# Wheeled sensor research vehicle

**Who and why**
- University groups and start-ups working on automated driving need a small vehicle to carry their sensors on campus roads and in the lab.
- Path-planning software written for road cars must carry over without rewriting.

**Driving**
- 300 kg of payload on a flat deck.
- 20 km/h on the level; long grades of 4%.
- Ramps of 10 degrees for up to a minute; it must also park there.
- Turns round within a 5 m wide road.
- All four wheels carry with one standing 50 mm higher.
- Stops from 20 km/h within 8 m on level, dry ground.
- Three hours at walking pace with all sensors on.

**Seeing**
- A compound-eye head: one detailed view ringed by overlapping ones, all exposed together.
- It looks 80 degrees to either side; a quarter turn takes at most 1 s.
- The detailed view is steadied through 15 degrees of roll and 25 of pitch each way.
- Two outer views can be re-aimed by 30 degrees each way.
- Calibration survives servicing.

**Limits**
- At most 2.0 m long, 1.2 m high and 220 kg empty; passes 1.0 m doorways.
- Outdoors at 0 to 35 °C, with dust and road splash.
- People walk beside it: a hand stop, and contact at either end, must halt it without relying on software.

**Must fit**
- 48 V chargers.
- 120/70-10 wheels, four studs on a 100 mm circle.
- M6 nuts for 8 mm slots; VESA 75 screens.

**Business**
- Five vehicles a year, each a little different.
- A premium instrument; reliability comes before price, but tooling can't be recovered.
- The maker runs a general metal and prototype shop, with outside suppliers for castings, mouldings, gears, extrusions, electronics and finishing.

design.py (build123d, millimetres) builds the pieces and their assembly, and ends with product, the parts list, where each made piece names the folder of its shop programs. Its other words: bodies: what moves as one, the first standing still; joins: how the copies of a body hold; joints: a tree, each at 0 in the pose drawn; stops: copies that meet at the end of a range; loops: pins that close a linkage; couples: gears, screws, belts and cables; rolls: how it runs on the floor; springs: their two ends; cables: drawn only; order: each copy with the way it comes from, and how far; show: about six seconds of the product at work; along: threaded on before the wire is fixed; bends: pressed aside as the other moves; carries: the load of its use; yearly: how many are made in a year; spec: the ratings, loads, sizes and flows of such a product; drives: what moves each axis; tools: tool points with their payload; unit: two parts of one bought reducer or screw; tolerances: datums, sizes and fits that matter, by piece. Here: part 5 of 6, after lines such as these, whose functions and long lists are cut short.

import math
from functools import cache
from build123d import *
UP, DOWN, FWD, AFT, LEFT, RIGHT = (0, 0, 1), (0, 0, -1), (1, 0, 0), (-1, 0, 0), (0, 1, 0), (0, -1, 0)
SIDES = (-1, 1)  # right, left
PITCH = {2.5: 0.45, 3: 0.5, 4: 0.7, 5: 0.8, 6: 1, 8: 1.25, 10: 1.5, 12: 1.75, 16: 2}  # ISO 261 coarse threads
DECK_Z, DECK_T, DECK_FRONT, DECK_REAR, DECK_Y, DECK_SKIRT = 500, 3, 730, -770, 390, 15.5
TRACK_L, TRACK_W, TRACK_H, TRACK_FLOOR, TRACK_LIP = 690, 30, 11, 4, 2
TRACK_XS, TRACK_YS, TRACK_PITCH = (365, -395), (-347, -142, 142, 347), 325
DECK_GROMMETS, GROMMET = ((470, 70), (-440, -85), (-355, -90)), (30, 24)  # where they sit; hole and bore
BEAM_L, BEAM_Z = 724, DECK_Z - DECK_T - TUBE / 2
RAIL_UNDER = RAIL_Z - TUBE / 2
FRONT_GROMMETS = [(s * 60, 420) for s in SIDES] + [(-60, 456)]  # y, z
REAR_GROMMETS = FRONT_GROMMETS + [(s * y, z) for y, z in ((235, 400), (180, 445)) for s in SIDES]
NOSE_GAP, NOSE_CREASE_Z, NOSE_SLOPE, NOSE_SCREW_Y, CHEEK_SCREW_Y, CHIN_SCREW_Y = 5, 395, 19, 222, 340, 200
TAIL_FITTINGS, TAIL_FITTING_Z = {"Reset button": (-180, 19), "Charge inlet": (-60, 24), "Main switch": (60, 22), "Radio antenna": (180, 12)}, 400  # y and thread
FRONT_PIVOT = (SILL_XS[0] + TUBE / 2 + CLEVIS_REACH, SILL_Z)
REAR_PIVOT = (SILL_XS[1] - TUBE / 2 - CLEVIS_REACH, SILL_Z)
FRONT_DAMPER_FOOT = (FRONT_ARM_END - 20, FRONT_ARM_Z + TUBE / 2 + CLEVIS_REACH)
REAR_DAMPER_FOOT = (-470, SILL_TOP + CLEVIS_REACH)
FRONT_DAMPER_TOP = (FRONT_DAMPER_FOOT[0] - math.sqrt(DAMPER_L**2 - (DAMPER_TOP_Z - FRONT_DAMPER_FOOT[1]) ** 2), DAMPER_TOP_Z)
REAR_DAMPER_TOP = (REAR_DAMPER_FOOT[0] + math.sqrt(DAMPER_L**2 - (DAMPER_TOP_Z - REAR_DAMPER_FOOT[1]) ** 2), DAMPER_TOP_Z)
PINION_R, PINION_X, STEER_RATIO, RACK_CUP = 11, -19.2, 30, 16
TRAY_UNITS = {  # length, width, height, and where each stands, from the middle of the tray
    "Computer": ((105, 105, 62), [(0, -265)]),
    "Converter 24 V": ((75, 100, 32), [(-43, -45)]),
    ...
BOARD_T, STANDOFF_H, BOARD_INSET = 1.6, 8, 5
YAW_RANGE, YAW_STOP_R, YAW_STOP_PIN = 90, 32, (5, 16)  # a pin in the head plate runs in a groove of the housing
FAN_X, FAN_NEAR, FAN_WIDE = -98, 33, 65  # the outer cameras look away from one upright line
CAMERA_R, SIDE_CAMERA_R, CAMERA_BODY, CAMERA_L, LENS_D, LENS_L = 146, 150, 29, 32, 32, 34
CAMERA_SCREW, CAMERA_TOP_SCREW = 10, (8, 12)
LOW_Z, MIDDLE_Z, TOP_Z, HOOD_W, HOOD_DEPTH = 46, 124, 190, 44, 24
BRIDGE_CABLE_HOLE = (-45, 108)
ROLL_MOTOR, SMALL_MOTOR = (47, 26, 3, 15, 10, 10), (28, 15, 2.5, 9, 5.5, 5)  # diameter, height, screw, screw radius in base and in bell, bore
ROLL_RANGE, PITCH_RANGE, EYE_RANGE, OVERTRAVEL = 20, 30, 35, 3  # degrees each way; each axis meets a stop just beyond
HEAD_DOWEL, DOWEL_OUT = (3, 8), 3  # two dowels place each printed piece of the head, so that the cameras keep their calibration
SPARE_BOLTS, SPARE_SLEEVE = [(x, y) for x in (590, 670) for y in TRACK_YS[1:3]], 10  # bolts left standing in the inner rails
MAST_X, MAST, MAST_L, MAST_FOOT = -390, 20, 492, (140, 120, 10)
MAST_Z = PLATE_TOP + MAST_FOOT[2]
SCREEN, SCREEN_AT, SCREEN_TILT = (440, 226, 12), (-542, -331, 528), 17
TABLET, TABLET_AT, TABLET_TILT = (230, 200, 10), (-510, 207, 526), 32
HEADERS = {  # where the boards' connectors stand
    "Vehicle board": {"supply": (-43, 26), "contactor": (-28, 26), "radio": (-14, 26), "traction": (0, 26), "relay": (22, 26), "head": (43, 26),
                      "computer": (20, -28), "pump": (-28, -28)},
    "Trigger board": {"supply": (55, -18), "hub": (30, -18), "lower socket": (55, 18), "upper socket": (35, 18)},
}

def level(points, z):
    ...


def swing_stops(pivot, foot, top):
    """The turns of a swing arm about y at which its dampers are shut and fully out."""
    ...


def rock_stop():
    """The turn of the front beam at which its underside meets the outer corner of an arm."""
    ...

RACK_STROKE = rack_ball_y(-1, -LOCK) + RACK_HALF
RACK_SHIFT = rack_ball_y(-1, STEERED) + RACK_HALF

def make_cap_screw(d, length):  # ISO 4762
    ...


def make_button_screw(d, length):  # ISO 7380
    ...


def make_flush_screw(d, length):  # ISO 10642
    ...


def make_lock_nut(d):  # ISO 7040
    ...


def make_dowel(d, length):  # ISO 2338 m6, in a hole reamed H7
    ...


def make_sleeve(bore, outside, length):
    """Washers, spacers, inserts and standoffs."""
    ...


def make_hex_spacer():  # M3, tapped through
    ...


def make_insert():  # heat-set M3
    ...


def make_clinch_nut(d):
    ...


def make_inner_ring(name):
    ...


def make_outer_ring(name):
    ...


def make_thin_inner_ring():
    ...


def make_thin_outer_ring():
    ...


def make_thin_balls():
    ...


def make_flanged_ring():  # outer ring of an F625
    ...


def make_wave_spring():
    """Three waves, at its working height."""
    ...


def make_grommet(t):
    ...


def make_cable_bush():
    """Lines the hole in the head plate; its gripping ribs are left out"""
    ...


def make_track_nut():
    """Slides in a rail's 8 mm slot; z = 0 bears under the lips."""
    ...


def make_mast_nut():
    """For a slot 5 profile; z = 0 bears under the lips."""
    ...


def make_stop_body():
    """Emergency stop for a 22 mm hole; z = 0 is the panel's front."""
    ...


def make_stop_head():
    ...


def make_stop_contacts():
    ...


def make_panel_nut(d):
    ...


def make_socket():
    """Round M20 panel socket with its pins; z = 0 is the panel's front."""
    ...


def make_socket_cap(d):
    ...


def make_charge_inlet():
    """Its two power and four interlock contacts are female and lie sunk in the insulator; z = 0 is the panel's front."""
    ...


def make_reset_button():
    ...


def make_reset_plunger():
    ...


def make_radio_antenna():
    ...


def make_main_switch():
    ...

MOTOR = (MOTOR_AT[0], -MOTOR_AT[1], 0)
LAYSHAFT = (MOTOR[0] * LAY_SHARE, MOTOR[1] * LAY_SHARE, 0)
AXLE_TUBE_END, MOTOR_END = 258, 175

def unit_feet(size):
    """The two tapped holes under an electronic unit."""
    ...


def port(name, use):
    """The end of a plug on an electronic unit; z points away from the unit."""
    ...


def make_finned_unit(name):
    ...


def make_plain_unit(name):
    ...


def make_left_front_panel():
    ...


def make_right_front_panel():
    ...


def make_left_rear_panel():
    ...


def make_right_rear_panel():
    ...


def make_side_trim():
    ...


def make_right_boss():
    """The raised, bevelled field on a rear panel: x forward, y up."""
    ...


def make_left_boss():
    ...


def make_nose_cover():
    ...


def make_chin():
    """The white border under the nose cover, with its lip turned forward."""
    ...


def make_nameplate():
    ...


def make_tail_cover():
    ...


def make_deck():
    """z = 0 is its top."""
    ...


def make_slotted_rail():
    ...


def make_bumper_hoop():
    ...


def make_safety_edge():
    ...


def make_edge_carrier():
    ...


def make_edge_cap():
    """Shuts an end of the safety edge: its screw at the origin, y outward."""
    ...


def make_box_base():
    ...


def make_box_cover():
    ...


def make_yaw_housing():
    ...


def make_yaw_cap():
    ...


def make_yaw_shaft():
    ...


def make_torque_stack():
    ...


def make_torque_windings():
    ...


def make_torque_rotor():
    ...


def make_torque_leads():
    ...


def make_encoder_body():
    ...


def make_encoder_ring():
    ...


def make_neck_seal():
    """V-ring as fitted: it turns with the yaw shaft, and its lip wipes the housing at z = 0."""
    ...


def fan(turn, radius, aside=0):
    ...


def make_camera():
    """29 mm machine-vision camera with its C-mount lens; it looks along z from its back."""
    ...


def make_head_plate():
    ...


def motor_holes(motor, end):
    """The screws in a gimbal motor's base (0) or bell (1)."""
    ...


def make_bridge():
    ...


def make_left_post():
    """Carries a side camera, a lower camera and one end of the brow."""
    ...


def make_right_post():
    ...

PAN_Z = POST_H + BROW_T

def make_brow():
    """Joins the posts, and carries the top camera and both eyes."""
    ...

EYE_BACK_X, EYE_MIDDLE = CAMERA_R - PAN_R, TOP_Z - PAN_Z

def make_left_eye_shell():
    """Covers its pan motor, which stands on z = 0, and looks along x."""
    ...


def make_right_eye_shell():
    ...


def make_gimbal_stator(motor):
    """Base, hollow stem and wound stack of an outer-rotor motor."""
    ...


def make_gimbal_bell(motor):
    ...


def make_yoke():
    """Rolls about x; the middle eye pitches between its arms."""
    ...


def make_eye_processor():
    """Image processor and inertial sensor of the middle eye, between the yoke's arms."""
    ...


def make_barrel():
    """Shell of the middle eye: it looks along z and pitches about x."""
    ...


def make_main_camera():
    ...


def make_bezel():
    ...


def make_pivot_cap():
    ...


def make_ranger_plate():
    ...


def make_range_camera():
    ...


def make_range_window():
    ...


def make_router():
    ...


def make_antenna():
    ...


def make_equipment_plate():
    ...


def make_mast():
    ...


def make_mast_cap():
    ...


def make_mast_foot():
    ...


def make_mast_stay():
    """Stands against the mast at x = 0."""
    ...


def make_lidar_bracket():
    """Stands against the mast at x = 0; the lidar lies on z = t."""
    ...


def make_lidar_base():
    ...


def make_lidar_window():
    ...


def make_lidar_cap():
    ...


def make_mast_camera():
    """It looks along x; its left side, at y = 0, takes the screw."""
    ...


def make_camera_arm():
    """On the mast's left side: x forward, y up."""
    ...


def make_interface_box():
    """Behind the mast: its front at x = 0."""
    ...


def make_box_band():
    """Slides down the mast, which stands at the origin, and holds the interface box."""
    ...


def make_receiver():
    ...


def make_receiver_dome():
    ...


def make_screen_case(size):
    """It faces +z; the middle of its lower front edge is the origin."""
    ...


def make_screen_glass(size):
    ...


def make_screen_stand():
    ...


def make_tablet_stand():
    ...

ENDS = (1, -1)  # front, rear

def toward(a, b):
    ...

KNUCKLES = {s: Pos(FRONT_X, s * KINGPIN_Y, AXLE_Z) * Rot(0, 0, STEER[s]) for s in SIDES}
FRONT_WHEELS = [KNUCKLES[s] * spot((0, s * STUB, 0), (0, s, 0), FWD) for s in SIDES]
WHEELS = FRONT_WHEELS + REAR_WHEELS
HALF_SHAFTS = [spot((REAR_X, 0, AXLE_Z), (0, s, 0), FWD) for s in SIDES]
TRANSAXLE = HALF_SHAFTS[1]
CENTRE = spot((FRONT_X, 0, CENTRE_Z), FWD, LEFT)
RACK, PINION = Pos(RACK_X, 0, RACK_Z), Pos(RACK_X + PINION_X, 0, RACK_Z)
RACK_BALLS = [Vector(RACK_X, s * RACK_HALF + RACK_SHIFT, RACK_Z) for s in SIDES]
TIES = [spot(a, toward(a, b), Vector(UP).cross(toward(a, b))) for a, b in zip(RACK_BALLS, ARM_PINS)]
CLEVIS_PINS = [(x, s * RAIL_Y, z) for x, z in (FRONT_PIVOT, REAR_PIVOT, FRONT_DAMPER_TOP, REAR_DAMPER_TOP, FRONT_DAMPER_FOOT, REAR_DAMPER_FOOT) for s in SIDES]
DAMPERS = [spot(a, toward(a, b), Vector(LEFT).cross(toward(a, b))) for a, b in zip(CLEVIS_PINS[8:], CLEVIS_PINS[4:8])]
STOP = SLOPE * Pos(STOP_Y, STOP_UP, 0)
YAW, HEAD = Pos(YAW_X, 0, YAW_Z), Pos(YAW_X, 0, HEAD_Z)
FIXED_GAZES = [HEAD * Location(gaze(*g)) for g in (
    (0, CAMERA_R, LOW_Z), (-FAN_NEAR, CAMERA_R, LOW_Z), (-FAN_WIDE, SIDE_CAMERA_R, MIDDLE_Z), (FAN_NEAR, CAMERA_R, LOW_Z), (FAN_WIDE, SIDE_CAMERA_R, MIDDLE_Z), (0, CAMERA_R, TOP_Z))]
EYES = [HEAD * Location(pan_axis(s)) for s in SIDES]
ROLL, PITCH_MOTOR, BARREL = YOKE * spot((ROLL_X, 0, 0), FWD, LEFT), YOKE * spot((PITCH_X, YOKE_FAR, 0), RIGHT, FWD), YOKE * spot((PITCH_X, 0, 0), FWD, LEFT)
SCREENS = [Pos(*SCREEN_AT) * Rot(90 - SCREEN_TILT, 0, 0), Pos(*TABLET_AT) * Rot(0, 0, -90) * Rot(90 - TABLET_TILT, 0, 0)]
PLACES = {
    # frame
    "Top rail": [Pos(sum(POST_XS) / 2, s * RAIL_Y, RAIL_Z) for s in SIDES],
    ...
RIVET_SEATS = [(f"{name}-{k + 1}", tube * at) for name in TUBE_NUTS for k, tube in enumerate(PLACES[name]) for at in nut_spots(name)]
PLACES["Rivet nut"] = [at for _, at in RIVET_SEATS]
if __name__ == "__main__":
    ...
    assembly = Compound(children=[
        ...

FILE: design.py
        *[at * make_bumper_hoop() for at in PLACES["Bumper hoop"]],  # Bumper hoop
        *[at * make_safety_edge() for at in PLACES["Safety edge"]],  # Safety edge
        *[at * make_edge_carrier() for at in PLACES["Edge carrier"]],  # Edge carrier
        *[at * make_edge_cap() for at in PLACES["Edge cap"]],  # Edge cap
        *[at * make_button_screw(4, 10) for at in PLACES["Cap screw"]],  # Cap screw
        *[at * make_cap_screw(8, 45) for at in PLACES["Bumper bolt"]],  # Bumper bolt
        *[at * make_lock_nut(8) for at in PLACES["Bumper nut"]],  # Bumper nut
        *[at * make_right_front_panel() for at in PLACES["Right front panel"]],  # Right front panel
        *[at * make_left_front_panel() for at in PLACES["Left front panel"]],  # Left front panel
        *[at * make_right_rear_panel() for at in PLACES["Right rear panel"]],  # Right rear panel
        *[at * make_left_rear_panel() for at in PLACES["Left rear panel"]],  # Left rear panel
        *[at * make_nose_cover() for at in PLACES["Nose cover"]],  # Nose cover
        *[at * make_chin() for at in PLACES["Chin"]],  # Chin
        *[at * make_tail_cover() for at in PLACES["Tail cover"]],  # Tail cover
        *[at * make_side_trim() for at in PLACES["Side trim"]],  # Side trim
        *[at * make_right_boss() for at in PLACES["Right boss"]],  # Right boss
        *[at * make_left_boss() for at in PLACES["Left boss"]],  # Left boss
        *[at * make_button_screw(3, 12) for at in PLACES["Trim screw"]],  # Trim screw
        *[at * make_clinch_nut(5) for at in PLACES["Seam nut"]],  # Seam nut
        *[at * make_button_screw(5, 10) for at in PLACES["Seam screw"]],  # Seam screw
        *[at * make_button_screw(5, 8) for at in PLACES["Shoulder screw"]],  # Shoulder screw
        *[at * make_button_screw(5, 16) for at in PLACES["Skirt screw"]],  # Skirt screw
        *[at * make_button_screw(5, 12) for at in PLACES["Cheek screw"]],  # Cheek screw
        *[at * make_sleeve(5.3, 10, NOSE_GAP) for at in PLACES["Nose spacer"]],  # Nose spacer
        *[at * make_button_screw(5, 16) for at in PLACES["Nose screw"]],  # Nose screw
        *[at * make_button_screw(5, 16) for at in PLACES["Tail screw"]],  # Tail screw
        *[at * make_nameplate() for at in PLACES["Nameplate"]],  # Nameplate
        *[at * make_stop_body() for at in PLACES["Stop body"]],  # Stop body
        *[at * make_stop_head() for at in PLACES["Stop head"]],  # Stop head
        *[at * make_stop_contacts() for at in PLACES["Stop contacts"]],  # Stop contacts
        *[at * make_panel_nut(22) for at in PLACES["Stop nut"]],  # Stop nut
        *[at * make_main_switch() for at in PLACES["Main switch"]],  # Main switch
        *[at * make_panel_nut(22) for at in PLACES["Switch nut"]],  # Switch nut
        *[at * make_charge_inlet() for at in PLACES["Charge inlet"]],  # Charge inlet
        *[at * make_panel_nut(24) for at in PLACES["Inlet nut"]],  # Inlet nut
        *[at * make_socket_cap(24) for at in PLACES["Inlet cap"]],  # Inlet cap
        *[at * make_reset_button() for at in PLACES["Reset button"]],  # Reset button
        *[at * make_reset_plunger() for at in PLACES["Reset plunger"]],  # Reset plunger
        *[at * make_panel_nut(19) for at in PLACES["Reset nut"]],  # Reset nut
        *[at * make_radio_antenna() for at in PLACES["Radio antenna"]],  # Radio antenna
        *[at * make_panel_nut(12) for at in PLACES["Antenna nut"]],  # Antenna nut
        *[at * make_socket() for at in PLACES["Socket"]],  # Socket
        *[at * make_panel_nut(20) for at in PLACES["Socket nut"]],  # Socket nut
        *[at * make_socket_cap(20) for at in PLACES["Socket cap"]],  # Socket cap
        *[at * make_deck() for at in PLACES["Deck"]],  # Deck
        *[at * make_grommet(DECK_T) for at in PLACES["Deck grommet"]],  # Deck grommet
        *[at * make_slotted_rail() for at in PLACES["Slotted rail"]],  # Slotted rail
        *[at * make_flush_screw(5, 16) for at in PLACES["Rail screw"]],  # Rail screw
        *[at * make_track_nut() for at in PLACES["Track nut"]],  # Track nut
        *[at * make_cap_screw(6, 16) for at in PLACES["Spare bolt"]],  # Spare bolt
        *[at * make_sleeve(6.4, 12, SPARE_SLEEVE) for at in PLACES["Spare sleeve"]],  # Spare sleeve
        *[at * make_ranger_plate() for at in PLACES["Ranger plate"]],  # Ranger plate
        *[at * make_range_camera() for at in PLACES["Range camera"]],  # Range camera
        *[at * make_range_window() for at in PLACES["Range window"]],  # Range window
        *[at * make_button_screw(4, 16) for at in PLACES["Ranger screw"]],  # Ranger screw
        *[at * make_router() for at in PLACES["Router"]],  # Router
        *[at * make_antenna() for at in PLACES["Antenna"]],  # Antenna
        *[at * make_button_screw(4, 10) for at in PLACES["Router screw"]],  # Router screw
        *[at * make_box_base() for at in PLACES["Box base"]],  # Box base
        *[at * make_box_cover() for at in PLACES["Box cover"]],  # Box cover
        *[at * make_button_screw(6, 8) for at in PLACES["Box foot screw"]],  # Box foot screw
        *[at * make_clinch_nut(4) for at in PLACES["Box nut"]],  # Box nut
        *[at * make_button_screw(4, 8) for at in PLACES["Box screw"]],  # Box screw
        *[at * make_hex_spacer() for at in PLACES["Box spacer"]],  # Box spacer
        *[at * make_button_screw(3, 6) for at in PLACES["Spacer screw"]],  # Spacer screw
        *[at * make_finned_unit("Head driver") for at in PLACES["Head driver"]],  # Head driver
        *[at * make_button_screw(4, 10) for at in PLACES["Driver screw"]],  # Driver screw
        *[at * make_yaw_housing() for at in PLACES["Yaw housing"]],  # Yaw housing
        *[at * make_yaw_shaft() for at in PLACES["Yaw shaft"]],  # Yaw shaft
        *[at * make_yaw_cap() for at in PLACES["Yaw cap"]],  # Yaw cap
        *[at * make_torque_stack() for at in PLACES["Yaw stack"]],  # Yaw stack
        *[at * make_torque_windings() for at in PLACES["Yaw windings"]],  # Yaw windings
        *[at * make_torque_leads() for at in PLACES["Yaw leads"]],  # Yaw leads
        *[at * make_torque_rotor() for at in PLACES["Yaw rotor"]],  # Yaw rotor
        *[at * make_wave_spring() for at in PLACES["Wave spring"]],  # Wave spring
        *[at * make_thin_inner_ring() for at in PLACES["Upper yaw cone"]],  # Upper yaw cone
        *[at * make_thin_outer_ring() for at in PLACES["Upper yaw cup"]],  # Upper yaw cup
        *[at * make_thin_balls() for at in PLACES["Upper yaw balls"]],  # Upper yaw balls
        *[at * make_inner_ring("6805") for at in PLACES["Lower yaw cone"]],  # Lower yaw cone
        *[at * make_outer_ring("6805") for at in PLACES["Lower yaw cup"]],  # Lower yaw cup
        *[at * make_cap_screw(3, 12) for at in PLACES["Yaw cap screw"]],  # Yaw cap screw
        *[at * make_encoder_body() for at in PLACES["Encoder body"]],  # Encoder body
        *[at * make_encoder_ring() for at in PLACES["Encoder ring"]],  # Encoder ring
        *[at * make_cap_screw(3, 16) for at in PLACES["Encoder screw"]],  # Encoder screw
        *[at * make_button_screw(4, 10) for at in PLACES["Yaw screw"]],  # Yaw screw
        *[at * make_neck_seal() for at in PLACES["Neck seal"]],  # Neck seal
        *[at * make_head_plate() for at in PLACES["Head plate"]],  # Head plate
        *[at * make_cable_bush() for at in PLACES["Cable bush"]],  # Cable bush
        *[at * make_cap_screw(4, 12) for at in PLACES["Head screw"]],  # Head screw
        *[at * make_dowel(*YAW_STOP_PIN) for at in PLACES["Yaw stop pin"]],  # Yaw stop pin
        *[at * make_dowel(*HEAD_DOWEL) for at in PLACES["Shaft dowel"]],  # Shaft dowel
        *[at * make_dowel(*HEAD_DOWEL) for at in PLACES["Plate dowel"]],  # Plate dowel
        *[at * make_dowel(*HEAD_DOWEL) for at in PLACES["Post dowel"]],  # Post dowel
        *[at * make_plain_unit("Camera hub") for at in PLACES["Camera hub"]],  # Camera hub
        *[at * make_button_screw(4, 12) for at in PLACES["Camera hub screw"]],  # Camera hub screw
        *[at * make_plain_unit("Bus distributor") for at in PLACES["Bus distributor"]],  # Bus distributor
        *[at * make_button_screw(4, 20) for at in PLACES["Distributor screw"]],  # Distributor screw
        *[at * make_bridge() for at in PLACES["Bridge"]],  # Bridge
        *[at * make_button_screw(4, 12) for at in PLACES["Bridge screw"]],  # Bridge screw
        *[at * make_right_post() for at in PLACES["Right post"]],  # Right post
        *[at * make_left_post() for at in PLACES["Left post"]],  # Left post
        *[at * make_button_screw(4, 10) for at in PLACES["Post screw"]],  # Post screw
        *[at * make_insert() for at in PLACES["Post insert"]],  # Post insert
        *[at * make_brow() for at in PLACES["Brow"]],  # Brow
        *[at * make_cap_screw(3, 10) for at in PLACES["Brow screw"]],  # Brow screw
        *[at * make_camera() for at in PLACES["Camera"]],  # Camera
        *[at * make_cap_screw(3, 8) for at in PLACES["Camera screw"]],  # Camera screw
        *[at * make_right_eye_shell() for at in PLACES["Right eye shell"]],  # Right eye shell
        *[at * make_left_eye_shell() for at in PLACES["Left eye shell"]],  # Left eye shell
        *[at * make_button_screw(3, 8) for at in PLACES["Eye camera screw"]],  # Eye camera screw
        *[at * make_gimbal_stator(SMALL_MOTOR) for at in PLACES["Gimbal stator"]],  # Gimbal stator
        *[at * make_gimbal_bell(SMALL_MOTOR) for at in PLACES["Gimbal bell"]],  # Gimbal bell
        *[at * make_cap_screw(2.5, 8) for at in PLACES["Stator screw"]],  # Stator screw
        *[at * make_cap_screw(2.5, 8) for at in PLACES["Pan screw"]],  # Pan screw
        *[at * make_cap_screw(2.5, 6) for at in PLACES["Pitch screw"]],  # Pitch screw
        *[at * make_gimbal_stator(ROLL_MOTOR) for at in PLACES["Roll stator"]],  # Roll stator
        *[at * make_gimbal_bell(ROLL_MOTOR) for at in PLACES["Roll bell"]],  # Roll bell
        *[at * make_cap_screw(3, 12) for at in PLACES["Roll screw"]],  # Roll screw
        *[at * make_cap_screw(3, 10) for at in PLACES["Yoke screw"]],  # Yoke screw
        *[at * make_yoke() for at in PLACES["Yoke"]],  # Yoke
        *[at * make_eye_processor() for at in PLACES["Eye processor"]],  # Eye processor
        *[at * make_cap_screw(3, 10) for at in PLACES["Processor screw"]],  # Processor screw
        *[at * make_barrel() for at in PLACES["Barrel"]],  # Barrel
        *[at * make_main_camera() for at in PLACES["Main camera"]],  # Main camera
        *[at * make_bezel() for at in PLACES["Bezel"]],  # Bezel
        *[at * make_inner_ring("625") for at in PLACES["Pitch cone"]],  # Pitch cone
        *[at * make_flanged_ring() for at in PLACES["Pitch cup"]],  # Pitch cup
        *[at * make_pivot_cap() for at in PLACES["Pivot cap"]],  # Pivot cap
        *[at * make_equipment_plate() for at in PLACES["Equipment plate"]],  # Equipment plate
        *[at * make_button_screw(6, 10) for at in PLACES["Plate screw"]],  # Plate screw
        *[at * make_cap_screw(6, 12) for at in PLACES["Stand screw"]],  # Stand screw
        *[at * make_mast_foot() for at in PLACES["Mast foot"]],  # Mast foot
        *[at * make_button_screw(5, 12) for at in PLACES["Mast foot screw"]],  # Mast foot screw
        *[at * make_mast() for at in PLACES["Mast"]],  # Mast
        *[at * make_flush_screw(5, 20) for at in PLACES["Mast core screw"]],  # Mast core screw
        *[at * make_mast_cap() for at in PLACES["Mast cap"]],  # Mast cap
        *[at * make_mast_stay() for at in PLACES["Mast stay"]],  # Mast stay
        *[at * make_button_screw(5, 12) for at in PLACES["Stay screw"]],  # Stay screw
        *[at * make_mast_nut() for at in PLACES["Mast nut"]],  # Mast nut
        *[at * make_button_screw(5, 8) for at in PLACES["Mast screw"]],  # Mast screw
        *[at * make_camera_arm() for at in PLACES["Camera arm"]],  # Camera arm
        *[at * make_button_screw(5, 10) for at in PLACES["Camera arm screw"]],  # Camera arm screw
        *[at * make_mast_camera() for at in PLACES["Mast camera"]],  # Mast camera
        *[at * make_box_band() for at in PLACES["Box band"]],  # Box band
        *[at * make_interface_box() for at in PLACES["Interface box"]],  # Interface box
        *[at * make_button_screw(4, 10) for at in PLACES["Band screw"]],  # Band screw
        *[at * make_lidar_bracket() for at in PLACES["Lidar bracket"]],  # Lidar bracket
        *[at * make_lidar_base() for at in PLACES["Lidar base"]],  # Lidar base
        *[at * make_lidar_window() for at in PLACES["Lidar window"]],  # Lidar window
        *[at * make_lidar_cap() for at in PLACES["Lidar cap"]],  # Lidar cap
        *[at * make_cap_screw(6, 12) for at in PLACES["Lidar screw"]],  # Lidar screw
        *[at * make_receiver() for at in PLACES["Navigation receiver"]],  # Navigation receiver
        *[at * make_receiver_dome() for at in PLACES["Receiver dome"]],  # Receiver dome
        *[at * make_plain_unit("Power outlet") for at in PLACES["Power outlet"]],  # Power outlet
        *[at * make_button_screw(4, 12) for at in PLACES["Plate unit screw"]],  # Plate unit screw
        *[at * make_screen_stand() for at in PLACES["Screen stand"]],  # Screen stand
        *[at * make_tablet_stand() for at in PLACES["Tablet stand"]],  # Tablet stand
        *[at * make_screen_case(SCREEN) for at in PLACES["Screen case"]],  # Screen case
        *[at * make_screen_glass(SCREEN) for at in PLACES["Screen glass"]],  # Screen glass
        *[at * make_screen_case(TABLET) for at in PLACES["Tablet case"]],  # Tablet case
        *[at * make_screen_glass(TABLET) for at in PLACES["Tablet glass"]],  # Tablet glass
        *[at * make_button_screw(4, 8) for at in PLACES["VESA screw"]],  # VESA screw
        *[at * make_button_screw(5, 16) for at in PLACES["Tablet screw"]],  # Tablet screw
        *[at * make_lock_nut(5) for at in PLACES["Tablet nut"]],  # Tablet nut
    ])


# ---------------------------------------------------------------- the product

S235, S355, AL_SHEET, AL_BAR = "mild steel S235", "structural steel S355", "aluminium 5052-H32", "aluminium 6061-T6"
WHITE, NAVY, BLACK, CREAM, BLUE = "#ebe6dc paint", "#1c1e4a paint", "black paint", "#e2dcc6 paint", "#4a50c0 plastic"
WHEEL = "10 inch wheel, 4 x 100 with 60 degree nut seats, with tubeless tyre 120/70-10, 160 kg"  # two models of one size: spoked in front, plain behind
AXLE_UNIT = "transaxle: brushless motor 48 V 2.5 kW with encoder and 32 N m spring-applied brake with hand release, two-stage gearbox 10:1 with differential"
RACK_UNIT = "electric steering rack: servo 48 V 200 W with driver and absolute sensor, planetary reducer 30:1"
COIL_OVER = "coil-over damper with bump rubber, 245 between eyes, 55 stroke, dual-rate spring of free length 170: 9 N/mm for its first 26, then 55"
SILENT_BUSH = "bonded rubber pivot bush 10 x 20 x 30/36"
ROD_END = "female rod end M10, right-hand, bore 10, 14 kN"
SAFETY_EDGE = "self-adhesive safety edge 29 x 18, two normally closed channels, 24 V, with its carrier"
STOP_BUTTON = "emergency stop button 22 mm, 60 mm head, twist release, 2 NC"
MAIN_SWITCH = "battery isolator switch 60 V 150 A for a 22 mm hole"
SOCKET = "keyed signal socket M20, 4 pins, 30 V"
INLET = "keyed charging socket M24, IP67: two touch-proof contacts 60 V 25 A, and two normally closed contacts that its plug opens"
RESET_BUTTON = "sealed momentary button for a 19 mm hole, IP67, 24 V"
PUCK = "puck antenna 2.4 GHz, M12 stud, with coaxial lead"
YAW_UNIT = "frameless torque motor 70 x 18, bore 40, 1.25 N m, Hall sensors"
FAN_UNIT = "splash-proof fan 80 x 25, 12 V 2.4 W, 35 m3/h through two filters"
THIN_BEARING = "thin section bearing 40 x 52 x 7, radial, 3.4 kN"
FLANGED_BEARING = "flanged ball bearing F625, 5 x 16 x 5, flange 18 x 1"
ENCODER = "hollow-shaft absolute encoder, bore 25, 18 bit, 5 V"
SMALL_GIMBAL = "outer-rotor gimbal motor 28 x 15 with absolute encoder and CAN driver, hollow shaft, 24 V, 0.05 N m"
ROLL_GIMBAL = "outer-rotor gimbal motor 47 x 26 with absolute encoder and CAN driver, hollow shaft, 24 V, 0.25 N m"
SMALL_CAMERA = "machine-vision camera 29 x 29 with 8 mm C-mount lens, GMSL2 on one MMCX coax, 12 V 2 W"
MAIN_CAMERA = "zoom camera module 40 x 45, one MMCX coax, 12 V 3 W"
PROCESSOR = "camera processor with inertial sensor, 12 V 4 W"
RANGE_CAMERA = "time-of-flight range camera, 12 V 10 W"
WIFI = "Wi-Fi router with three antennas, 12 V 12 W"
LIDAR = "16-channel lidar 109 x 80, 150 m, 12 V 12 W"
NAVIGATION = "satellite and inertial navigation receiver with antenna, 12 V 5 W"
MONITOR = "19 inch wide monitor, VESA 75, 12 V 15 W"
TOUCH_SCREEN = "11 inch touch screen, VESA 75, 12 V 8 W"


def made(folder, material, finish, **more):
    return {"folder": folder, "material": material, "finish": finish, **more}


def bought(name, material, finish, grams, **more):
    return {"bought": name, "material": material, "finish": finish, "grams": grams, **more}


def thread(d, start, end, male=False, pitch=None):
    return {"male": male, "d": d, "pitch": pitch or PITCH[d], "from": list(start), "to": list(end)}


def threads_at(mouths, along, d, depth):
    return [thread(d, at, Vector(at) + Vector(along) * depth) for at in mouths]


def unit(name, size, finish, grams):
    return bought(name, "aluminium case with electronics", finish, grams, threads=threads_at(level(unit_feet(size), 0), UP, 4, 10))


def motor_threads(motor, end):
    return threads_at(level(motor_holes(motor, end), motor[1] * end), DOWN if end else UP, motor[2], 5)


CAMERA_THREADS = (threads_at([(s * CAMERA_SCREW, 0, 0) for s in SIDES], UP, 3, 6)
                  + threads_at([(s * CAMERA_TOP_SCREW[0], CAMERA_BODY / 2, CAMERA_TOP_SCREW[1]) for s in SIDES], RIGHT, 3, 6))


def each(*names):
    return [f"{name}-{k + 1}" for name in names for k in range(len(PLACES[name]))]


def share(k, of, *names):
    """The k-th of so many equal shares of each piece's copies."""
    return [copy for name in names for copy in each(name)[k * len(PLACES[name]) // of:(k + 1) * len(PLACES[name]) // of]]


def place_of(copy):
    name, _, k = copy.rpartition("-")
    return Plane(PLACES[name][int(k) - 1])


def point(frame, at=(0, 0, 0)):
    return list(Plane(frame).from_local_coords(at))


def axis(frame):
    return list(Plane(frame).z_dir)


def hinge(name, on, at, way, turn=None, **more):
    return {"name": name, "type": "hinge", "on": on, "moves": name, "at": list(at), "axis": list(way), **({"range": turn} if turn else {}), **more}


def joined(how, firsts, seconds):
    """Pairs the two lists off; the shorter one serves several of the longer."""
    count = max(len(firsts), len(seconds))
    return [[firsts[k * len(firsts) // count], seconds[k * len(seconds) // count], how] for k in range(count)]


def crossed(how, firsts, seconds):
    return [[a, b, how] for a in firsts for b in seconds]


def put(copies, way, travel=60):
    return {"put": copies, "from": list(way), "travel": travel}


def led(copies, *path):
    return {"put": copies, "path": [list(move) for move in path]}


def axially(copies, travel=40, sign=1):
    """Steps that bring each copy in along its own z."""
    ways = {}
    for copy in copies:
        ways.setdefault(tuple(round(sign * c, 4) + 0 for c in place_of(copy).z_dir), []).append(copy)
    return [put(group, way, travel) for way, group in ways.items()]


def singly(copies, way, travel):
    return [put([copy], way, travel) for copy in copies]


def group(name, first, *steps):
    return {"group": name, "steps": [{"put": first}, *steps]}


HAND = ("right", "left")
CORNERS = [f"{end} {hand}" for end in ("front", "rear") for hand in HAND]
FRONT_SWING = swing_stops(FRONT_PIVOT, FRONT_DAMPER_FOOT, FRONT_DAMPER_TOP)
REAR_SWING = swing_stops(REAR_PIVOT, REAR_DAMPER_FOOT, REAR_DAMPER_TOP)
FRONT_ROCK = [s * rock_stop() for s in SIDES]
PINION_TURN = 180 / math.pi / PINION_R  # degrees a millimetre of the rack

BODIES = {
    "frame": each("Top rail"),
    "front axle": each("Front arm", "Cradle plate", "Centre shim", "Centre pin", "Centre washer", "Centre nut") + share(0, 2, "Arm eye", "Pivot bush") + share(4, 6, "Clevis", "Clevis bolt", "Clevis nut"),
    "front beam": each("Axle beam", "Axle boss", "Centre bush", "Kingpin ear", "Rack plate", "Kingpin", "Kingpin shim", "Kingpin washer", "Kingpin nut",
                       "Rack housing", "Steering stator", "Rack bolt", "Rack nut"),
    "rear axle": each("Rear arm", "Pad sleeve", "Rear tie", "Axle case", "Axle bearing", "Motor housing", "Motor stator", "Holding brake", "Pad bolt", "Pad nut", "Caliper", "Caliper screw")
                 + share(1, 2, "Arm eye", "Pivot bush") + share(5, 6, "Clevis", "Clevis bolt", "Clevis nut"),
    **{f"{corner} damper": share(k, 4, "Damper body", "Damper spring") for k, corner in enumerate(CORNERS)},
    **{f"{corner} piston": share(k, 4, "Damper rod", "Bump rubber") for k, corner in enumerate(CORNERS)},
    "steering": each("Rack bar", "Right bellows", "Left bellows"),
    "pinion": each("Rack pinion"),
    "steering rotor": each("Steering rotor"),
    **{f"{hand} tie rod": share(k, 2, "Rack joint", "Tie rod", "Jam nut", "Rod end body") for k, hand in enumerate(HAND)},
    **{f"{hand} knuckle": share(k, 2, "Knuckle", "Steering arm", "Arm screw", "Arm dowel", "Kingpin bush", "Rod end ball", "Rod end washer", "Rod end bolt", "Rod end nut",
                                "Inner bearing cone", "Outer bearing cone", "Hub spacer") + share(k, 4, "Hub washer", "Hub nut") for k, hand in enumerate(HAND)},
    **{f"front {hand} wheel": share(k, 2, "Front hub", "Inner bearing cup", "Outer bearing cup", "Hub circlip", "Front rim") + share(k, 4, "Wheel stud", "Wheel nut", "Tyre")
       for k, hand in enumerate(HAND)},
    **{f"rear {hand} wheel": share(k, 2, "Half shaft", "Rear hub", "Hub key", "Brake disc", "Disc screw", "Rear rim") + share(k + 2, 4, "Hub washer", "Hub nut", "Wheel stud", "Wheel nut", "Tyre")
       for k, hand in enumerate(HAND)},
    "rear drive": each("Differential"),
    "layshaft": each("Layshaft"),
    "motor rotor": each("Motor rotor"),
    "neck yaw": each("Yaw shaft", "Yaw rotor", "Upper yaw cone", "Lower yaw cone", "Encoder ring", "Head plate", "Cable bush", "Head screw", "Camera hub", "Camera hub screw", "Bridge", "Bridge screw",
                     "Right post", "Left post", "Post screw", "Post insert", "Brow", "Brow screw", "Roll stator", "Roll screw",
                     "Yaw stop pin", "Shaft dowel", "Plate dowel", "Post dowel", "Bus distributor", "Distributor screw", "Neck seal")
                + each("Camera")[:6] + each("Camera screw")[:12] + each("Gimbal stator")[:2] + each("Stator screw")[:4],
    "neck roll": each("Roll bell", "Yoke", "Yoke screw", "Eye processor", "Processor screw", "Pivot cap", "Pitch cone") + share(2, 3, "Gimbal stator", "Stator screw"),
    "neck pitch": each("Barrel", "Main camera", "Bezel", "Pitch cup", "Pitch screw") + share(2, 3, "Gimbal bell") + each("Camera screw")[12:],
    **{f"{hand} eye": each(f"{hand.capitalize()} eye shell") + share(k, 2, "Eye camera screw", "Pan screw") + share(k, 3, "Gimbal bell") + share(6 + k, 8, "Camera") for k, hand in enumerate(HAND)},
}

# Every screw in a tapped hole and the tie rods' inner ends go in with medium thread lock. Wheel nuts take 50 N m, kingpin nuts 30.
JOINS = [
    # MIG fillet welds on the frame and the swing arms, TIG on the bumpers
    *crossed("weld", each("Cross beam", "Arch beam"), each("Top rail", "Edge bar")), *crossed("weld", each("Belly plate"), each("Sill", "Battery stop")),
    *[join for k in (0, 1) for name in ("Mid post", "End post", "Brace") for join in joined("weld", share(k, 2, name), each("Top rail"))],
    *joined("weld", each("Sill"), each("Mid post")), *joined("weld", each("Shelf angle"), each("Mid post")),
    *joined("weld", each("Foot tube"), each("End post")), *joined("weld", each("Face tube"), each("End post")), *joined("weld", each("Brace"), each("End post")),
    *joined("weld", each("Chin tube"), share(0, 2, "End post")), *joined("weld", each("Pump plate"), share(1, 2, "End post")),
    *[join for k, base in enumerate((["Sill-1"], ["Sill-2"], each("Top rail"), each("Top rail"), each("Front arm"), each("Rear arm")))
      for join in joined("weld", share(k, 6, "Clevis"), base)],
    *joined("weld", each("Arm eye"), each("Front arm", "Rear arm")), *crossed("weld", each("Cradle plate"), each("Front arm")),
    *crossed("weld", each("Axle beam"), each("Kingpin ear", "Axle boss", "Rack plate")), *joined("weld", each("Rear tie"), each("Rear arm")), *joined("weld", each("Bumper hoop"), each("Bumper plate")),
    *joined("weld", each("Pad sleeve"), each("Rear arm")), *joined("weld", each("Bumper sleeve"), each("Foot tube")),
    *[[nut, tube, "stake"] for nut, (tube, _) in zip(each("Rivet nut"), RIVET_SEATS)],
    *joined("press", each("Pivot bush"), each("Arm eye")), *joined("press", each("Kingpin bush"), each("Knuckle")),
    *joined("press", each("Centre bush"), each("Axle boss")), *joined("press", each("Arm dowel"), each("Knuckle")), *joined("press", each("Wheel stud"), each("Front hub", "Rear hub")),
    *joined("press", each("Inner bearing cup"), each("Front hub")), *joined("press", each("Outer bearing cup"), each("Front hub")),
    # standoffs and nuts clinch themselves into the sheet as they are pressed
    *joined("press", each("Standoff"), each("Tray")), *joined("press", each("Box nut"), each("Box base")),
    *joined("press", each("Seam nut"), each("Right rear panel", "Left rear panel")),
    *joined("press", each("Post insert"), each("Right post", "Left post")),  # knurled, and melted in

    *crossed("press", each("Yaw stop pin", "Plate dowel"), each("Head plate")), *joined("press", each("Shaft dowel", "Post dowel"), each("Yaw shaft", "Right post", "Left post")),
    *joined("press", each("Upper yaw cone", "Lower yaw cone"), each("Yaw shaft")),  # light fits; the wave spring keeps both against their shoulders
    ["Mast cap-1", "Mast-1", "press"], ["Inlet cap-1", "Charge inlet-1", "press"], ["Socket cap-1", "Socket-2", "press"], ["Cable bush-1", "Head plate-1", "press"],
    ["Neck seal-1", "Yaw shaft-1", "press"],  # stretched over it
    *joined("snap", each("Hub circlip"), each("Front hub")), *joined("snap", each("Wall grommet")[:len(FRONT_GROMMETS)], each("Front wall")),
    *joined("snap", each("Wall grommet")[len(FRONT_GROMMETS):], each("Rear wall")), *joined("snap", each("Deck grommet"), each("Deck")),
    # acrylic foam tape
    *joined("glue", each("Safety edge"), each("Bumper hoop")), ["Nameplate-1", "Nose cover-1", "glue"], *joined("glue", each("Wall seal"), each("Front wall", "Rear wall")),
    # retaining compound
    ["Yaw stack-1", "Yaw housing-1", "glue"], ["Yaw rotor-1", "Yaw shaft-1", "glue"], ["Encoder ring-1", "Yaw shaft-1", "glue"],
    # silicone, which is cut to change the middle camera
    ["Bezel-1", "Barrel-1", "glue"], ["Pivot cap-1", "Yoke-1", "glue"],
]

JOINTS = [
    # each pivot's sleeve is clamped in its clevis and bonded to the rubber, which twists
    hinge("front axle", "frame", CLEVIS_PINS[0], LEFT, FRONT_SWING),
    hinge("front beam", "front axle", point(CENTRE), FWD, FRONT_ROCK),
    hinge("rear axle", "frame", CLEVIS_PINS[2], LEFT, REAR_SWING),
    *[hinge(f"{corner} damper", f"{corner.split()[0]} axle", point(d), LEFT) for corner, d in zip(CORNERS, DAMPERS)],
    *[{"name": f"{corner} piston", "type": "slide", "on": f"{corner} damper", "moves": f"{corner} piston", "at": point(d, (0, 0, 85)), "axis": axis(d)} for corner, d in zip(CORNERS, DAMPERS)],
    {"name": "steering", "type": "slide", "on": "front beam", "moves": "steering", "at": point(RACK), "axis": list(LEFT),
     "range": [round(s * RACK_STROKE - RACK_SHIFT, 2) for s in SIDES]},
    hinge("pinion", "front beam", point(PINION), UP),
    hinge("steering rotor", "front beam", point(PINION, (0, 0, 96)), UP),
    # both ends of a tie rod are ball joints that work in one plane
    *[hinge(f"{hand} tie rod", "steering", ball, UP) for hand, ball in zip(HAND, RACK_BALLS)],
    *[hinge(f"{hand} knuckle", "front beam", point(KNUCKLES[s]), UP) for hand, s in zip(HAND, SIDES)],
    *[hinge(f"front {hand} wheel", f"{hand} knuckle", point(w, (0, 0, -30)), Vector(axis(w)) * s) for hand, s, w in zip(HAND, SIDES, FRONT_WHEELS)],
    hinge("rear drive", "rear axle", point(TRANSAXLE), LEFT),
    *[hinge(f"rear {hand} wheel", "rear axle", point(h, (0, 0, AXLE_TUBE_END - 10)), LEFT) for hand, h in zip(HAND, HALF_SHAFTS)],
    hinge("layshaft", "rear axle", point(TRANSAXLE, LAYSHAFT), LEFT),
    hinge("motor rotor", "rear axle", point(TRANSAXLE * Pos(*MOTOR), (0, 0, 106)), LEFT),
    hinge("neck yaw", "frame", point(YAW, (0, 0, -30)), UP, [-YAW_RANGE, YAW_RANGE]),
    hinge("neck roll", "neck yaw", point(ROLL, (0, 0, 15)), FWD, [-ROLL_RANGE, ROLL_RANGE]),
    hinge("neck pitch", "neck roll", point(BARREL), LEFT, [-PITCH_RANGE, PITCH_RANGE]),
    *[hinge(f"{hand} eye", "neck yaw", point(e, (0, 0, 10)), UP, [-EYE_RANGE, EYE_RANGE]) for hand, e in zip(HAND, EYES)],
]


def knuckle_steps(k):
    mine = lambda *names: share(k, 2, *names)
    out, name = axis(FRONT_WHEELS[k]), HAND[k]
    back = [-c for c in out]
    return [
        group(f"{name} knuckle", mine("Knuckle"), put(mine("Arm dowel"), UP, 20), put(mine("Steering arm"), UP, 20), *axially(mine("Arm screw", "Kingpin bush"))),
        put([f"@{name} knuckle"], out, 90), put(mine("Kingpin shim"), FWD, 45), put(mine("Kingpin"), UP, 110), put(mine("Kingpin washer"), DOWN), put(mine("Kingpin nut"), DOWN),
        group(f"{name} front hub", mine("Front hub"), put(share(k, 4, "Wheel stud"), back, 90), put(mine("Outer bearing cone", "Outer bearing cup"), back, 80),
              put(mine("Hub spacer"), back, 70), put(mine("Inner bearing cone", "Inner bearing cup"), back), put(mine("Hub circlip"), back, 30)),
        put([f"@{name} front hub"], out, 100), put(share(k, 4, "Hub washer"), out), put(share(k, 4, "Hub nut"), out)]


def rear_hub_steps(k):
    mine = lambda *names: share(k, 2, *names)
    out, back = (0, SIDES[k], 0), (0, -SIDES[k], 0)
    return [
        put(mine("Hub key"), FWD, 20),
        group(f"{HAND[k]} rear hub", mine("Rear hub"), put(share(k + 2, 4, "Wheel stud"), back, 90), put(mine("Brake disc"), back, 20), put(mine("Disc screw"), back, 30)),
        put([f"@{HAND[k]} rear hub"], out, 110), put(share(k + 2, 4, "Hub washer"), out), put(share(k + 2, 4, "Hub nut"), out), put(mine("Caliper"), AFT), put(mine("Caliper screw"), back, 30)]


def damper_steps(k):
    """Both dampers of an axle are bolted to it before it is raised into the frame."""
    return [*[put(share(2 * k + i, 4, "Damper body", "Damper rod", "Bump rubber", "Damper spring"), axis(DAMPERS[2 * k + i])) for i in (0, 1)],
            *axially(share(4 + k, 6, "Clevis bolt"), 70), *axially(share(4 + k, 6, "Clevis nut"), 25)]


def wheel_steps(k):
    rim = each("Front rim", "Rear rim")[k]
    return [put([rim, *share(k, 4, "Tyre")], axis(WHEELS[k]), 300), put(share(k, 4, "Wheel nut"), axis(WHEELS[k]))]


def bumper_steps(k):
    mine, out = lambda *names: share(k, 2, *names), (ENDS[k], 0, 0)
    return [group(f"bumper {k + 1}", mine("Bumper plate"), put(mine("Bumper hoop"), DOWN), put(mine("Safety edge", "Edge carrier"), out, 220), put(mine("Edge cap"), UP), put(mine("Cap screw"), UP)),
            put([f"@bumper {k + 1}"], DOWN, 40), put(mine("Bumper bolt"), DOWN), put(mine("Bumper nut"), UP, 15)]


def flank_steps(k):
    mine, side, out = lambda *names: share(k, 2, *names), HAND[k].capitalize(), (0, SIDES[k], 0)
    return [group(f"{HAND[k]} rear flank", each(f"{side} rear panel"), put(mine("Seam nut"), AFT, 10), put(mine("Side trim"), out, 20), put(each(f"{side} boss"), out, 20), *axially(mine("Trim screw"))),
            put([f"@{HAND[k]} rear flank"], out, 150), put(each(f"{side} front panel"), out, 150)]


def wall_steps(k):
    """A wall takes its fittings on the bench and comes up from below; its seal is then laid over the rails and stuck on."""
    name, out, into = ("Front wall", "Rear wall")[k], (ENDS[k], 0, 0), (-ENDS[k], 0, 0)
    fittings = ([put(each("Fan frame", "Fan rotor"), into), put(each("Fan screw", "Safety relay"), into), put(each("Relay screw"), out)], [put(each("Hood screw"), into)])[k]
    return [group(name.lower(), each(name), put(share(k, 2, "Vent hood"), out), *fittings), led([f"@{name.lower()}"], (55 * ENDS[k], 0, 0), (0, 0, -370)),
            {"put": share(k, 2, "Wall seal"), "in_place": "opened"}]


def camera_steps(k):
    """A fixed camera goes in from the front and is screwed from behind."""
    return [*axially(share(k, 8, "Camera"), 45), *axially(share(k, 7, "Camera screw"), 10)]


def post_steps(k):
    name = f"{HAND[k]} post"
    return [group(name, each(name.capitalize()), put(share(k, 2, "Post insert", "Post dowel"), UP, 10), *camera_steps(2 * k + 1), *camera_steps(2 * k + 2)),
            led([f"@{name}"], (0, 0, DOWEL_OUT + 0.5), (0, 140 * SIDES[k], 0))]


def eye_steps(k):
    mine = lambda *names: share(k, 2, *names)
    return [put(share(k, 3, "Gimbal stator", "Gimbal bell"), UP), put(share(k, 3, "Stator screw"), DOWN, 15), put(each(f"{HAND[k].capitalize()} eye shell"), UP), put(mine("Pan screw"), UP),
            *axially(share(6 + k, 8, "Camera")), put(mine("Eye camera screw"), UP, 15)]


def slid_in(copies):
    """T-nuts go in at the front end of their rail, the farthest first."""
    ends = [(place_of(c).origin.X, c) for c in copies]
    return [put([c], FWD, min(t for t in TRACK_XS if t + TRACK_L / 2 > x) + TRACK_L / 2 + 15 - x) for x, c in sorted(ends)]


def mast_nuts(*ks):
    return [put([f"Mast nut-{k}"], UP, MAST_Z + MAST_L + 15 - place_of(f"Mast nut-{k}").origin.Z) for k in ks]


ORDER = [
    {"put": ["Top rail-1"]}, put(["Cross beam-1"], UP), put(["Top rail-2"], DOWN), put(each("Cross beam", "Arch beam")[1:], UP),
    put(["Edge bar-1"], RIGHT), put(["Edge bar-2"], LEFT), put(each("Mid post", "End post"), DOWN), put(each("Sill", "Foot tube"), DOWN), put(each("Bumper sleeve"), DOWN),
    put(each("Brace"), DOWN, 30), put(each("Chin tube") + ["Face tube-1"], FWD), put(["Face tube-2"], AFT), put(each("Shelf angle"), DOWN, 250), put(each("Pump plate"), FWD),
    *axially(each("Clevis")[:8], 50), put(each("Belly plate"), DOWN), put(each("Battery stop"), UP), *axially(each("Rivet nut"), 15),
    *wall_steps(0), *wall_steps(1), *axially(each("Wall screw", "Wall grommet"), 20),

    group("front axle", ["Cradle plate-1"], put(["Front arm-1"], RIGHT), put(["Front arm-2"], LEFT), put(["Cradle plate-2"], UP), put(share(0, 2, "Arm eye"), AFT), put(share(4, 6, "Clevis"), UP),
          *[put(share(k, 4, "Pivot bush", "Pivot sleeve"), (0, SIDES[k], 0)) for k in (0, 1)],
          group("front beam", each("Axle beam"), put(each("Axle boss"), DOWN), put(each("Rack plate"), AFT), put(each("Kingpin ear")[::2], UP), put(each("Kingpin ear")[1::2], DOWN),
                *axially(each("Centre bush")), *knuckle_steps(0), *knuckle_steps(1), put(each("Rod end washer"), UP),
                group("rack", each("Rack housing", "Rack bar", "Rack pinion", "Steering rotor", "Steering stator", "Rack joint", "Right bellows", "Left bellows"),
                      *axially(each("Tie rod")), *axially(each("Jam nut")), *[put(share(k, 2, "Rod end body", "Rod end ball"), axis(TIES[k])) for k in (0, 1)]),
                put(["@rack"], UP, 100), *axially(each("Rack bolt", "Rod end bolt"), 50), *axially(each("Rack nut", "Rod end nut"))),
          put(["@front beam"], UP, 100), put(each("Centre shim"), UP), put(each("Centre pin"), FWD, 170), put(each("Centre washer"), AFT, 30), put(each("Centre nut"), AFT, 30), *damper_steps(0)),
    led(["@front axle"], (10, 0, 0), (0, 0, -400)), *axially(share(0, 6, "Clevis bolt"), 70), *axially(share(0, 6, "Clevis nut"), 25),

    group("rear axle", each("Rear tie"), put(["Rear arm-1"], RIGHT), put(["Rear arm-2"], LEFT), put(each("Pad sleeve"), UP), put(share(1, 2, "Arm eye"), FWD), put(share(5, 6, "Clevis"), UP),
          *[put(share(k + 2, 4, "Pivot bush", "Pivot sleeve"), (0, SIDES[k], 0)) for k in (0, 1)],
          put(each("Axle case", "Differential", "Layshaft", "Half shaft", "Axle bearing", "Motor housing", "Motor stator", "Motor rotor", "Holding brake"), UP, 150),
          *axially(each("Pad bolt"), 60), *axially(each("Pad nut")), *rear_hub_steps(0), *rear_hub_steps(1), *damper_steps(1)),
    led(["@rear axle"], (-10, 0, 0), (0, 0, -400)), *axially(share(1, 6, "Clevis bolt"), 70), *axially(share(1, 6, "Clevis nut"), 25),

    *axially(share(1, 3, "Clevis bolt"), 70), *axially(share(1, 3, "Clevis nut"), 25),
    led(each("Brake pump"), (50, 0, 0), (0, 0, -200)), *axially(each("Pump screw"), 20),

    group("electrics", each("Tray"), put(each("Standoff"), DOWN, 15), put(each(*TRAY_UNITS, "Vehicle board"), UP), *axially(each("Unit screw") + share(0, 2, "Board screw"), 15)),
    led(["@electrics"], (0, 0, 3), (0, 760, 0)), *axially(each("Tray screw"), 15),

    group("deck", each("Deck"), put(each("Deck grommet", "Ranger plate"), UP), put(each("Range camera", "Range window"), UP), put(each("Router", "Antenna"), UP),
          *axially(each("Ranger screw", "Router screw"))),
    put(["@deck"], UP), put(each("Slotted rail"), UP), put(each("Rail screw"), UP), *slid_in(each("Track nut")), put(each("Spare sleeve"), UP), put(each("Spare bolt"), UP),

    group("box", each("Box base"), *axially(each("Box nut")[:4], 10), led(each("Box nut")[4:], (0, 0, -10), (-40, 0, 0), (0, 0, 40)),
          led(each("Box spacer"), (-40, 0, 0), (0, 0, 140)), put(each("Spacer screw"), FWD, 15),
          put(each("Trigger board"), AFT, 20), *axially(share(1, 2, "Board screw"), 15), put(each("Head driver"), UP, 170), *axially(each("Driver screw"))),
    put(["@box"], UP), put(each("Box foot screw"), UP, 15),
    group("lid", each("Box cover"), put(each("Socket"), RIGHT), put(each("Socket nut"), LEFT), put(each("Socket cap"), RIGHT),
          group("yaw drive", each("Yaw housing"), put(each("Wave spring"), DOWN, 70), put(each("Upper yaw cone", "Upper yaw cup", "Upper yaw balls"), DOWN, 70), put(each("Yaw stack", "Yaw windings", "Yaw leads"), DOWN, 70),
                group("yaw rotor", each("Yaw shaft"), put(each("Shaft dowel"), UP), put(each("Yaw rotor"), DOWN, 80)), put(["@yaw rotor"], DOWN, 90),
                group("yaw foot", each("Yaw cap"), put(each("Lower yaw cone", "Lower yaw cup"), UP, 20)), put(["@yaw foot"], DOWN), put(each("Yaw cap screw"), DOWN),
                put(each("Encoder body", "Encoder ring"), DOWN), put(each("Encoder screw"), DOWN)),
          put(["@yaw drive"], DOWN, 170), put(each("Yaw screw"), UP), put(each("Neck seal"), UP),
          # the head is built, wired and calibrated on the lid, at the bench, and comes off with it in one
          group("head base", each("Head plate"), put(each("Cable bush", "Camera hub", "Yaw stop pin", "Plate dowel"), UP), put(each("Camera hub screw"), DOWN)),
          put(["@head base"], UP), put(each("Head screw"), UP),
          group("bridge", each("Bridge"), *camera_steps(0),
                group("gimbal", each("Yoke"), put(each("Roll stator", "Roll bell"), AFT), put(each("Yoke screw"), FWD, 15), put(each("Eye processor"), UP), put(each("Processor screw"), RIGHT),
                      group("middle eye", each("Barrel"), put(share(2, 3, "Gimbal stator", "Gimbal bell"), LEFT), put(each("Pitch screw"), RIGHT, 70), put(each("Pitch cone", "Pitch cup"), RIGHT),
                            put(each("Main camera"), FWD), put(share(6, 7, "Camera screw"), AFT), put(each("Bezel"), FWD)),
                      put(["@middle eye"], FWD, 70), put(share(2, 3, "Stator screw"), LEFT), put(each("Pivot cap"), RIGHT)),
                put(["@gimbal"], UP, 80), put(each("Roll screw"), AFT)),
          put(["@bridge"], UP), put(each("Bridge screw", "Bus distributor"), UP), put(each("Distributor screw"), DOWN), *post_steps(0), *post_steps(1), put(each("Post screw"), UP),
          group("brow", each("Brow"), *camera_steps(5), *eye_steps(0), *eye_steps(1)), put(["@brow"], UP), put(each("Brow screw"), UP)),
    put(["@lid"], UP, 170), *axially(each("Box screw")),

    group("equipment", each("Equipment plate"),
          group("mast", each("Mast foot"), put(each("Mast"), UP), put(each("Mast core screw"), DOWN), *mast_nuts(1, 2, 3, 4, 5, 6, 7, 8),
                put(["Mast stay-1"], AFT), put(["Mast stay-2"], FWD), put(each("Stay screw"), UP, 15), *axially(each("Mast screw")[:4]),
                group("interface", each("Box band"), put(each("Interface box"), UP, 100), put(each("Band screw"), AFT)), put(["@interface"], UP, 420),
                put(each("Lidar bracket"), FWD), put(each("Mast screw")[4:], FWD, 15), put(each("Lidar base", "Lidar window", "Lidar cap"), UP), put(each("Lidar screw"), DOWN, 15),
                put(each("Camera arm"), LEFT), put(each("Mast camera"), RIGHT), put(each("Camera arm screw"), LEFT), put(each("Mast cap"), UP)),
          put(["@mast"], UP), put(each("Navigation receiver", "Receiver dome"), UP), put(each("Power outlet"), UP), put(each("Mast foot screw", "Plate unit screw"), DOWN),
          group("tablet", each("Tablet stand"), put(each("Tablet case", "Tablet glass"), axis(SCREENS[1])), *axially(share(1, 2, "VESA screw"), 15)),
          put(["@tablet"], UP), put(each("Tablet screw"), UP), put(each("Tablet nut"), DOWN)),
    put(["@equipment"], UP), put(each("Plate screw"), UP, 15),
    group("screen", each("Screen stand"), put(each("Screen case", "Screen glass"), axis(SCREENS[0])), *axially(share(0, 2, "VESA screw"), 15)),
    put(["@screen"], UP), put(each("Stand screw"), UP),

    # Battery, panels and bumpers come last. A rear flank comes off by itself, with its wheel on, and opens the bay.
    put(each("Battery"), LEFT, 700), *axially(each("Battery screw"), 15), *wheel_steps(2), *wheel_steps(3),
    group("tail", each("Tail cover"), put(each(*TAIL_FITTINGS, "Reset plunger"), AFT), put(each("Reset nut", "Inlet nut", "Switch nut", "Antenna nut"), FWD, 45), put(each("Inlet cap"), AFT)),
    put(["@tail"], AFT, 120), put(share(0, 2, "Tail screw"), AFT), *flank_steps(0), *flank_steps(1), put(share(1, 2, "Tail screw"), AFT),
    put(each("Chin"), FWD), *axially(each("Seam screw", "Skirt screw", "Cheek screw")), put(each("Nose spacer"), FWD, 15),
    group("nose", each("Nose cover"), *axially(each("Nameplate")), put(each("Stop body", "Stop head"), axis(STOP)), *axially(each("Stop nut")), *axially(each("Stop contacts"), 40, -1)),
    put(["@nose"], FWD, 150), *axially(each("Nose screw")), led(each("Shoulder screw")[:2], (0, 0, -190), (-70, 0, 0), (0, 0, -200)), put(each("Shoulder screw")[2:], DOWN, 400),
    *wheel_steps(0), *wheel_steps(1), *bumper_steps(0), *bumper_steps(1),
]


def on(frame, *points):
    return [Plane(frame).from_local_coords(p) for p in points]


def plug(name, use, run=0):
    """The end of a plug, or a point so far in front of it."""
    return Plane(PLACES[name][0] * port(name, use)).from_local_coords((0, 0, run))


def header(board, use, run=0):
    return on(PLACES[board][0], (*HEADERS[board][use], BOARD_T + run))[0]


def leave(end, name, use, run):
    return [end(name, use), end(name, use, run)]


def reach(end, name, use, run):
    return leave(end, name, use, run)[::-1]


def cable(d, *way, finish="black rubber", slack=0):
    """Straight runs between rounded corners. A body's name hands the cable over to that body in the next bend, whose radius is slack."""
    body, corners = "frame", []
    for item in way:
        if isinstance(item, str):
            body = item
        else:
            corners.append((body, Vector(item)))
    through = [(*corners[0], toward(corners[0][1], corners[1][1]))]
    for (before, a), (after, b), (_, c) in zip(corners, corners[1:], corners[2:]):
        into, out = toward(a, b), toward(b, c)
        back = max(3.2 * d, slack * (before != after)) * math.tan(math.radians(into.get_angle(out)) / 2)
        through += [(before, b - into * back, into), (after, b + out * back, out)]
    through.append((*corners[-1], toward(corners[-2][1], corners[-1][1])))
    return {"d": d, "finish": finish, "through": [[name, [round(c, 2) for c in at], [round(c, 4) for c in heading]] for name, at, heading in through]}


def plate_lead(use, dx, dy, lane, *rest):
    """From the computer, at the height of lane over the damper's bolt, and up through a grommet of the deck, dx and dy off its middle."""
    (x, y), start = DECK_GROMMETS[1], plug("Computer", use)
    return cable(4, start, (-190, start.Y, start.Z), (-270, y + dy, start.Z), (-330, y + dy, lane), (x + dx, y + dy, lane), (x + dx, y + dy, rest[0]), *rest[1:])


def supply_lead(use, dy, dz, *rest):
    """From the fuse block through the rear wall, dy and dz off the middle of its grommet, over the rail and up through the deck."""
    (x, y), (wall_y, wall_z), start = DECK_GROMMETS[2], REAR_GROMMETS[-2], plug("Fuse block", use)
    return cable(3, start, (start.X, start.Y, wall_z + dz), (-146, wall_y + dy, wall_z + dz), (-190, wall_y + dy, wall_z + dz), (-240, wall_y + dy, BEAM_Z + dz),
                 (-310, y + dy, BEAM_Z + dz), (x + dz, y + dy, BEAM_Z + dz), (x + dz, y + dy, rest[0]), *rest[1:])


def relay_lead(use, x, dy, dz, end, *rest):
    """From the safety relay across under the rail at x, and out through the upper grommet of the front (1) or rear (-1) wall."""
    (y, z), start, lane = FRONT_GROMMETS[2], plug("Safety relay", use), RAIL_UNDER - 6
    dip = [(x, -160, lane)] * (start.Z > lane + 1)
    return cable(4, start, (x, start.Y, start.Z), *dip, (x, -104, lane), (x, y + dy, z + dz), (200 * end, y + dy, z + dz), *rest)


def head_leads(k):
    """The cameras and the pan motor of one side of the head."""
    hand, s, eye = HAND[k], SIDES[k], EYES[k]
    x, y = BRIDGE_CABLE_HOLE
    down = lambda u, v, z, to=13: on(HEAD, (x + u, s * (y + v), z), (x + u, s * (y + v), to))
    side = fan(s * FAN_WIDE, SIDE_CAMERA_R - 24)
    return [
        cable(3, "neck yaw", *on(FIXED_GAZES[2 * k + 1], (0, 0, 0), (0, 0, -30)), *reach(plug, "Camera hub", f"{hand} low", 24)),
        cable(3, "neck yaw", *on(FIXED_GAZES[2 * k + 2], (0, 0, 0)), *on(HEAD, (*side, MIDDLE_Z), (*side, 13)), *reach(plug, "Camera hub", f"{hand} side", 20)),
        cable(2, f"{hand} eye", *on(eye, (EYE_BACK_X, 0, EYE_MIDDLE + 5), (0, 0, EYE_MIDDLE + 5)), "neck yaw", *on(eye, (0, 0, -17)), *down(-2, -3, PAN_Z - 17),
              *reach(plug, "Camera hub", f"{hand} eye", 20)),
        cable(3, "neck yaw", *on(eye, (-4.2, 0, 0), (-4.2, 0, -12)), *down(-5, 2, PAN_Z - 12, 54), *on(HEAD, (-75, s * 72, 54), (-115, s * 60, 54)),
              *reach(plug, "Bus distributor", f"{hand} pan", 20))]
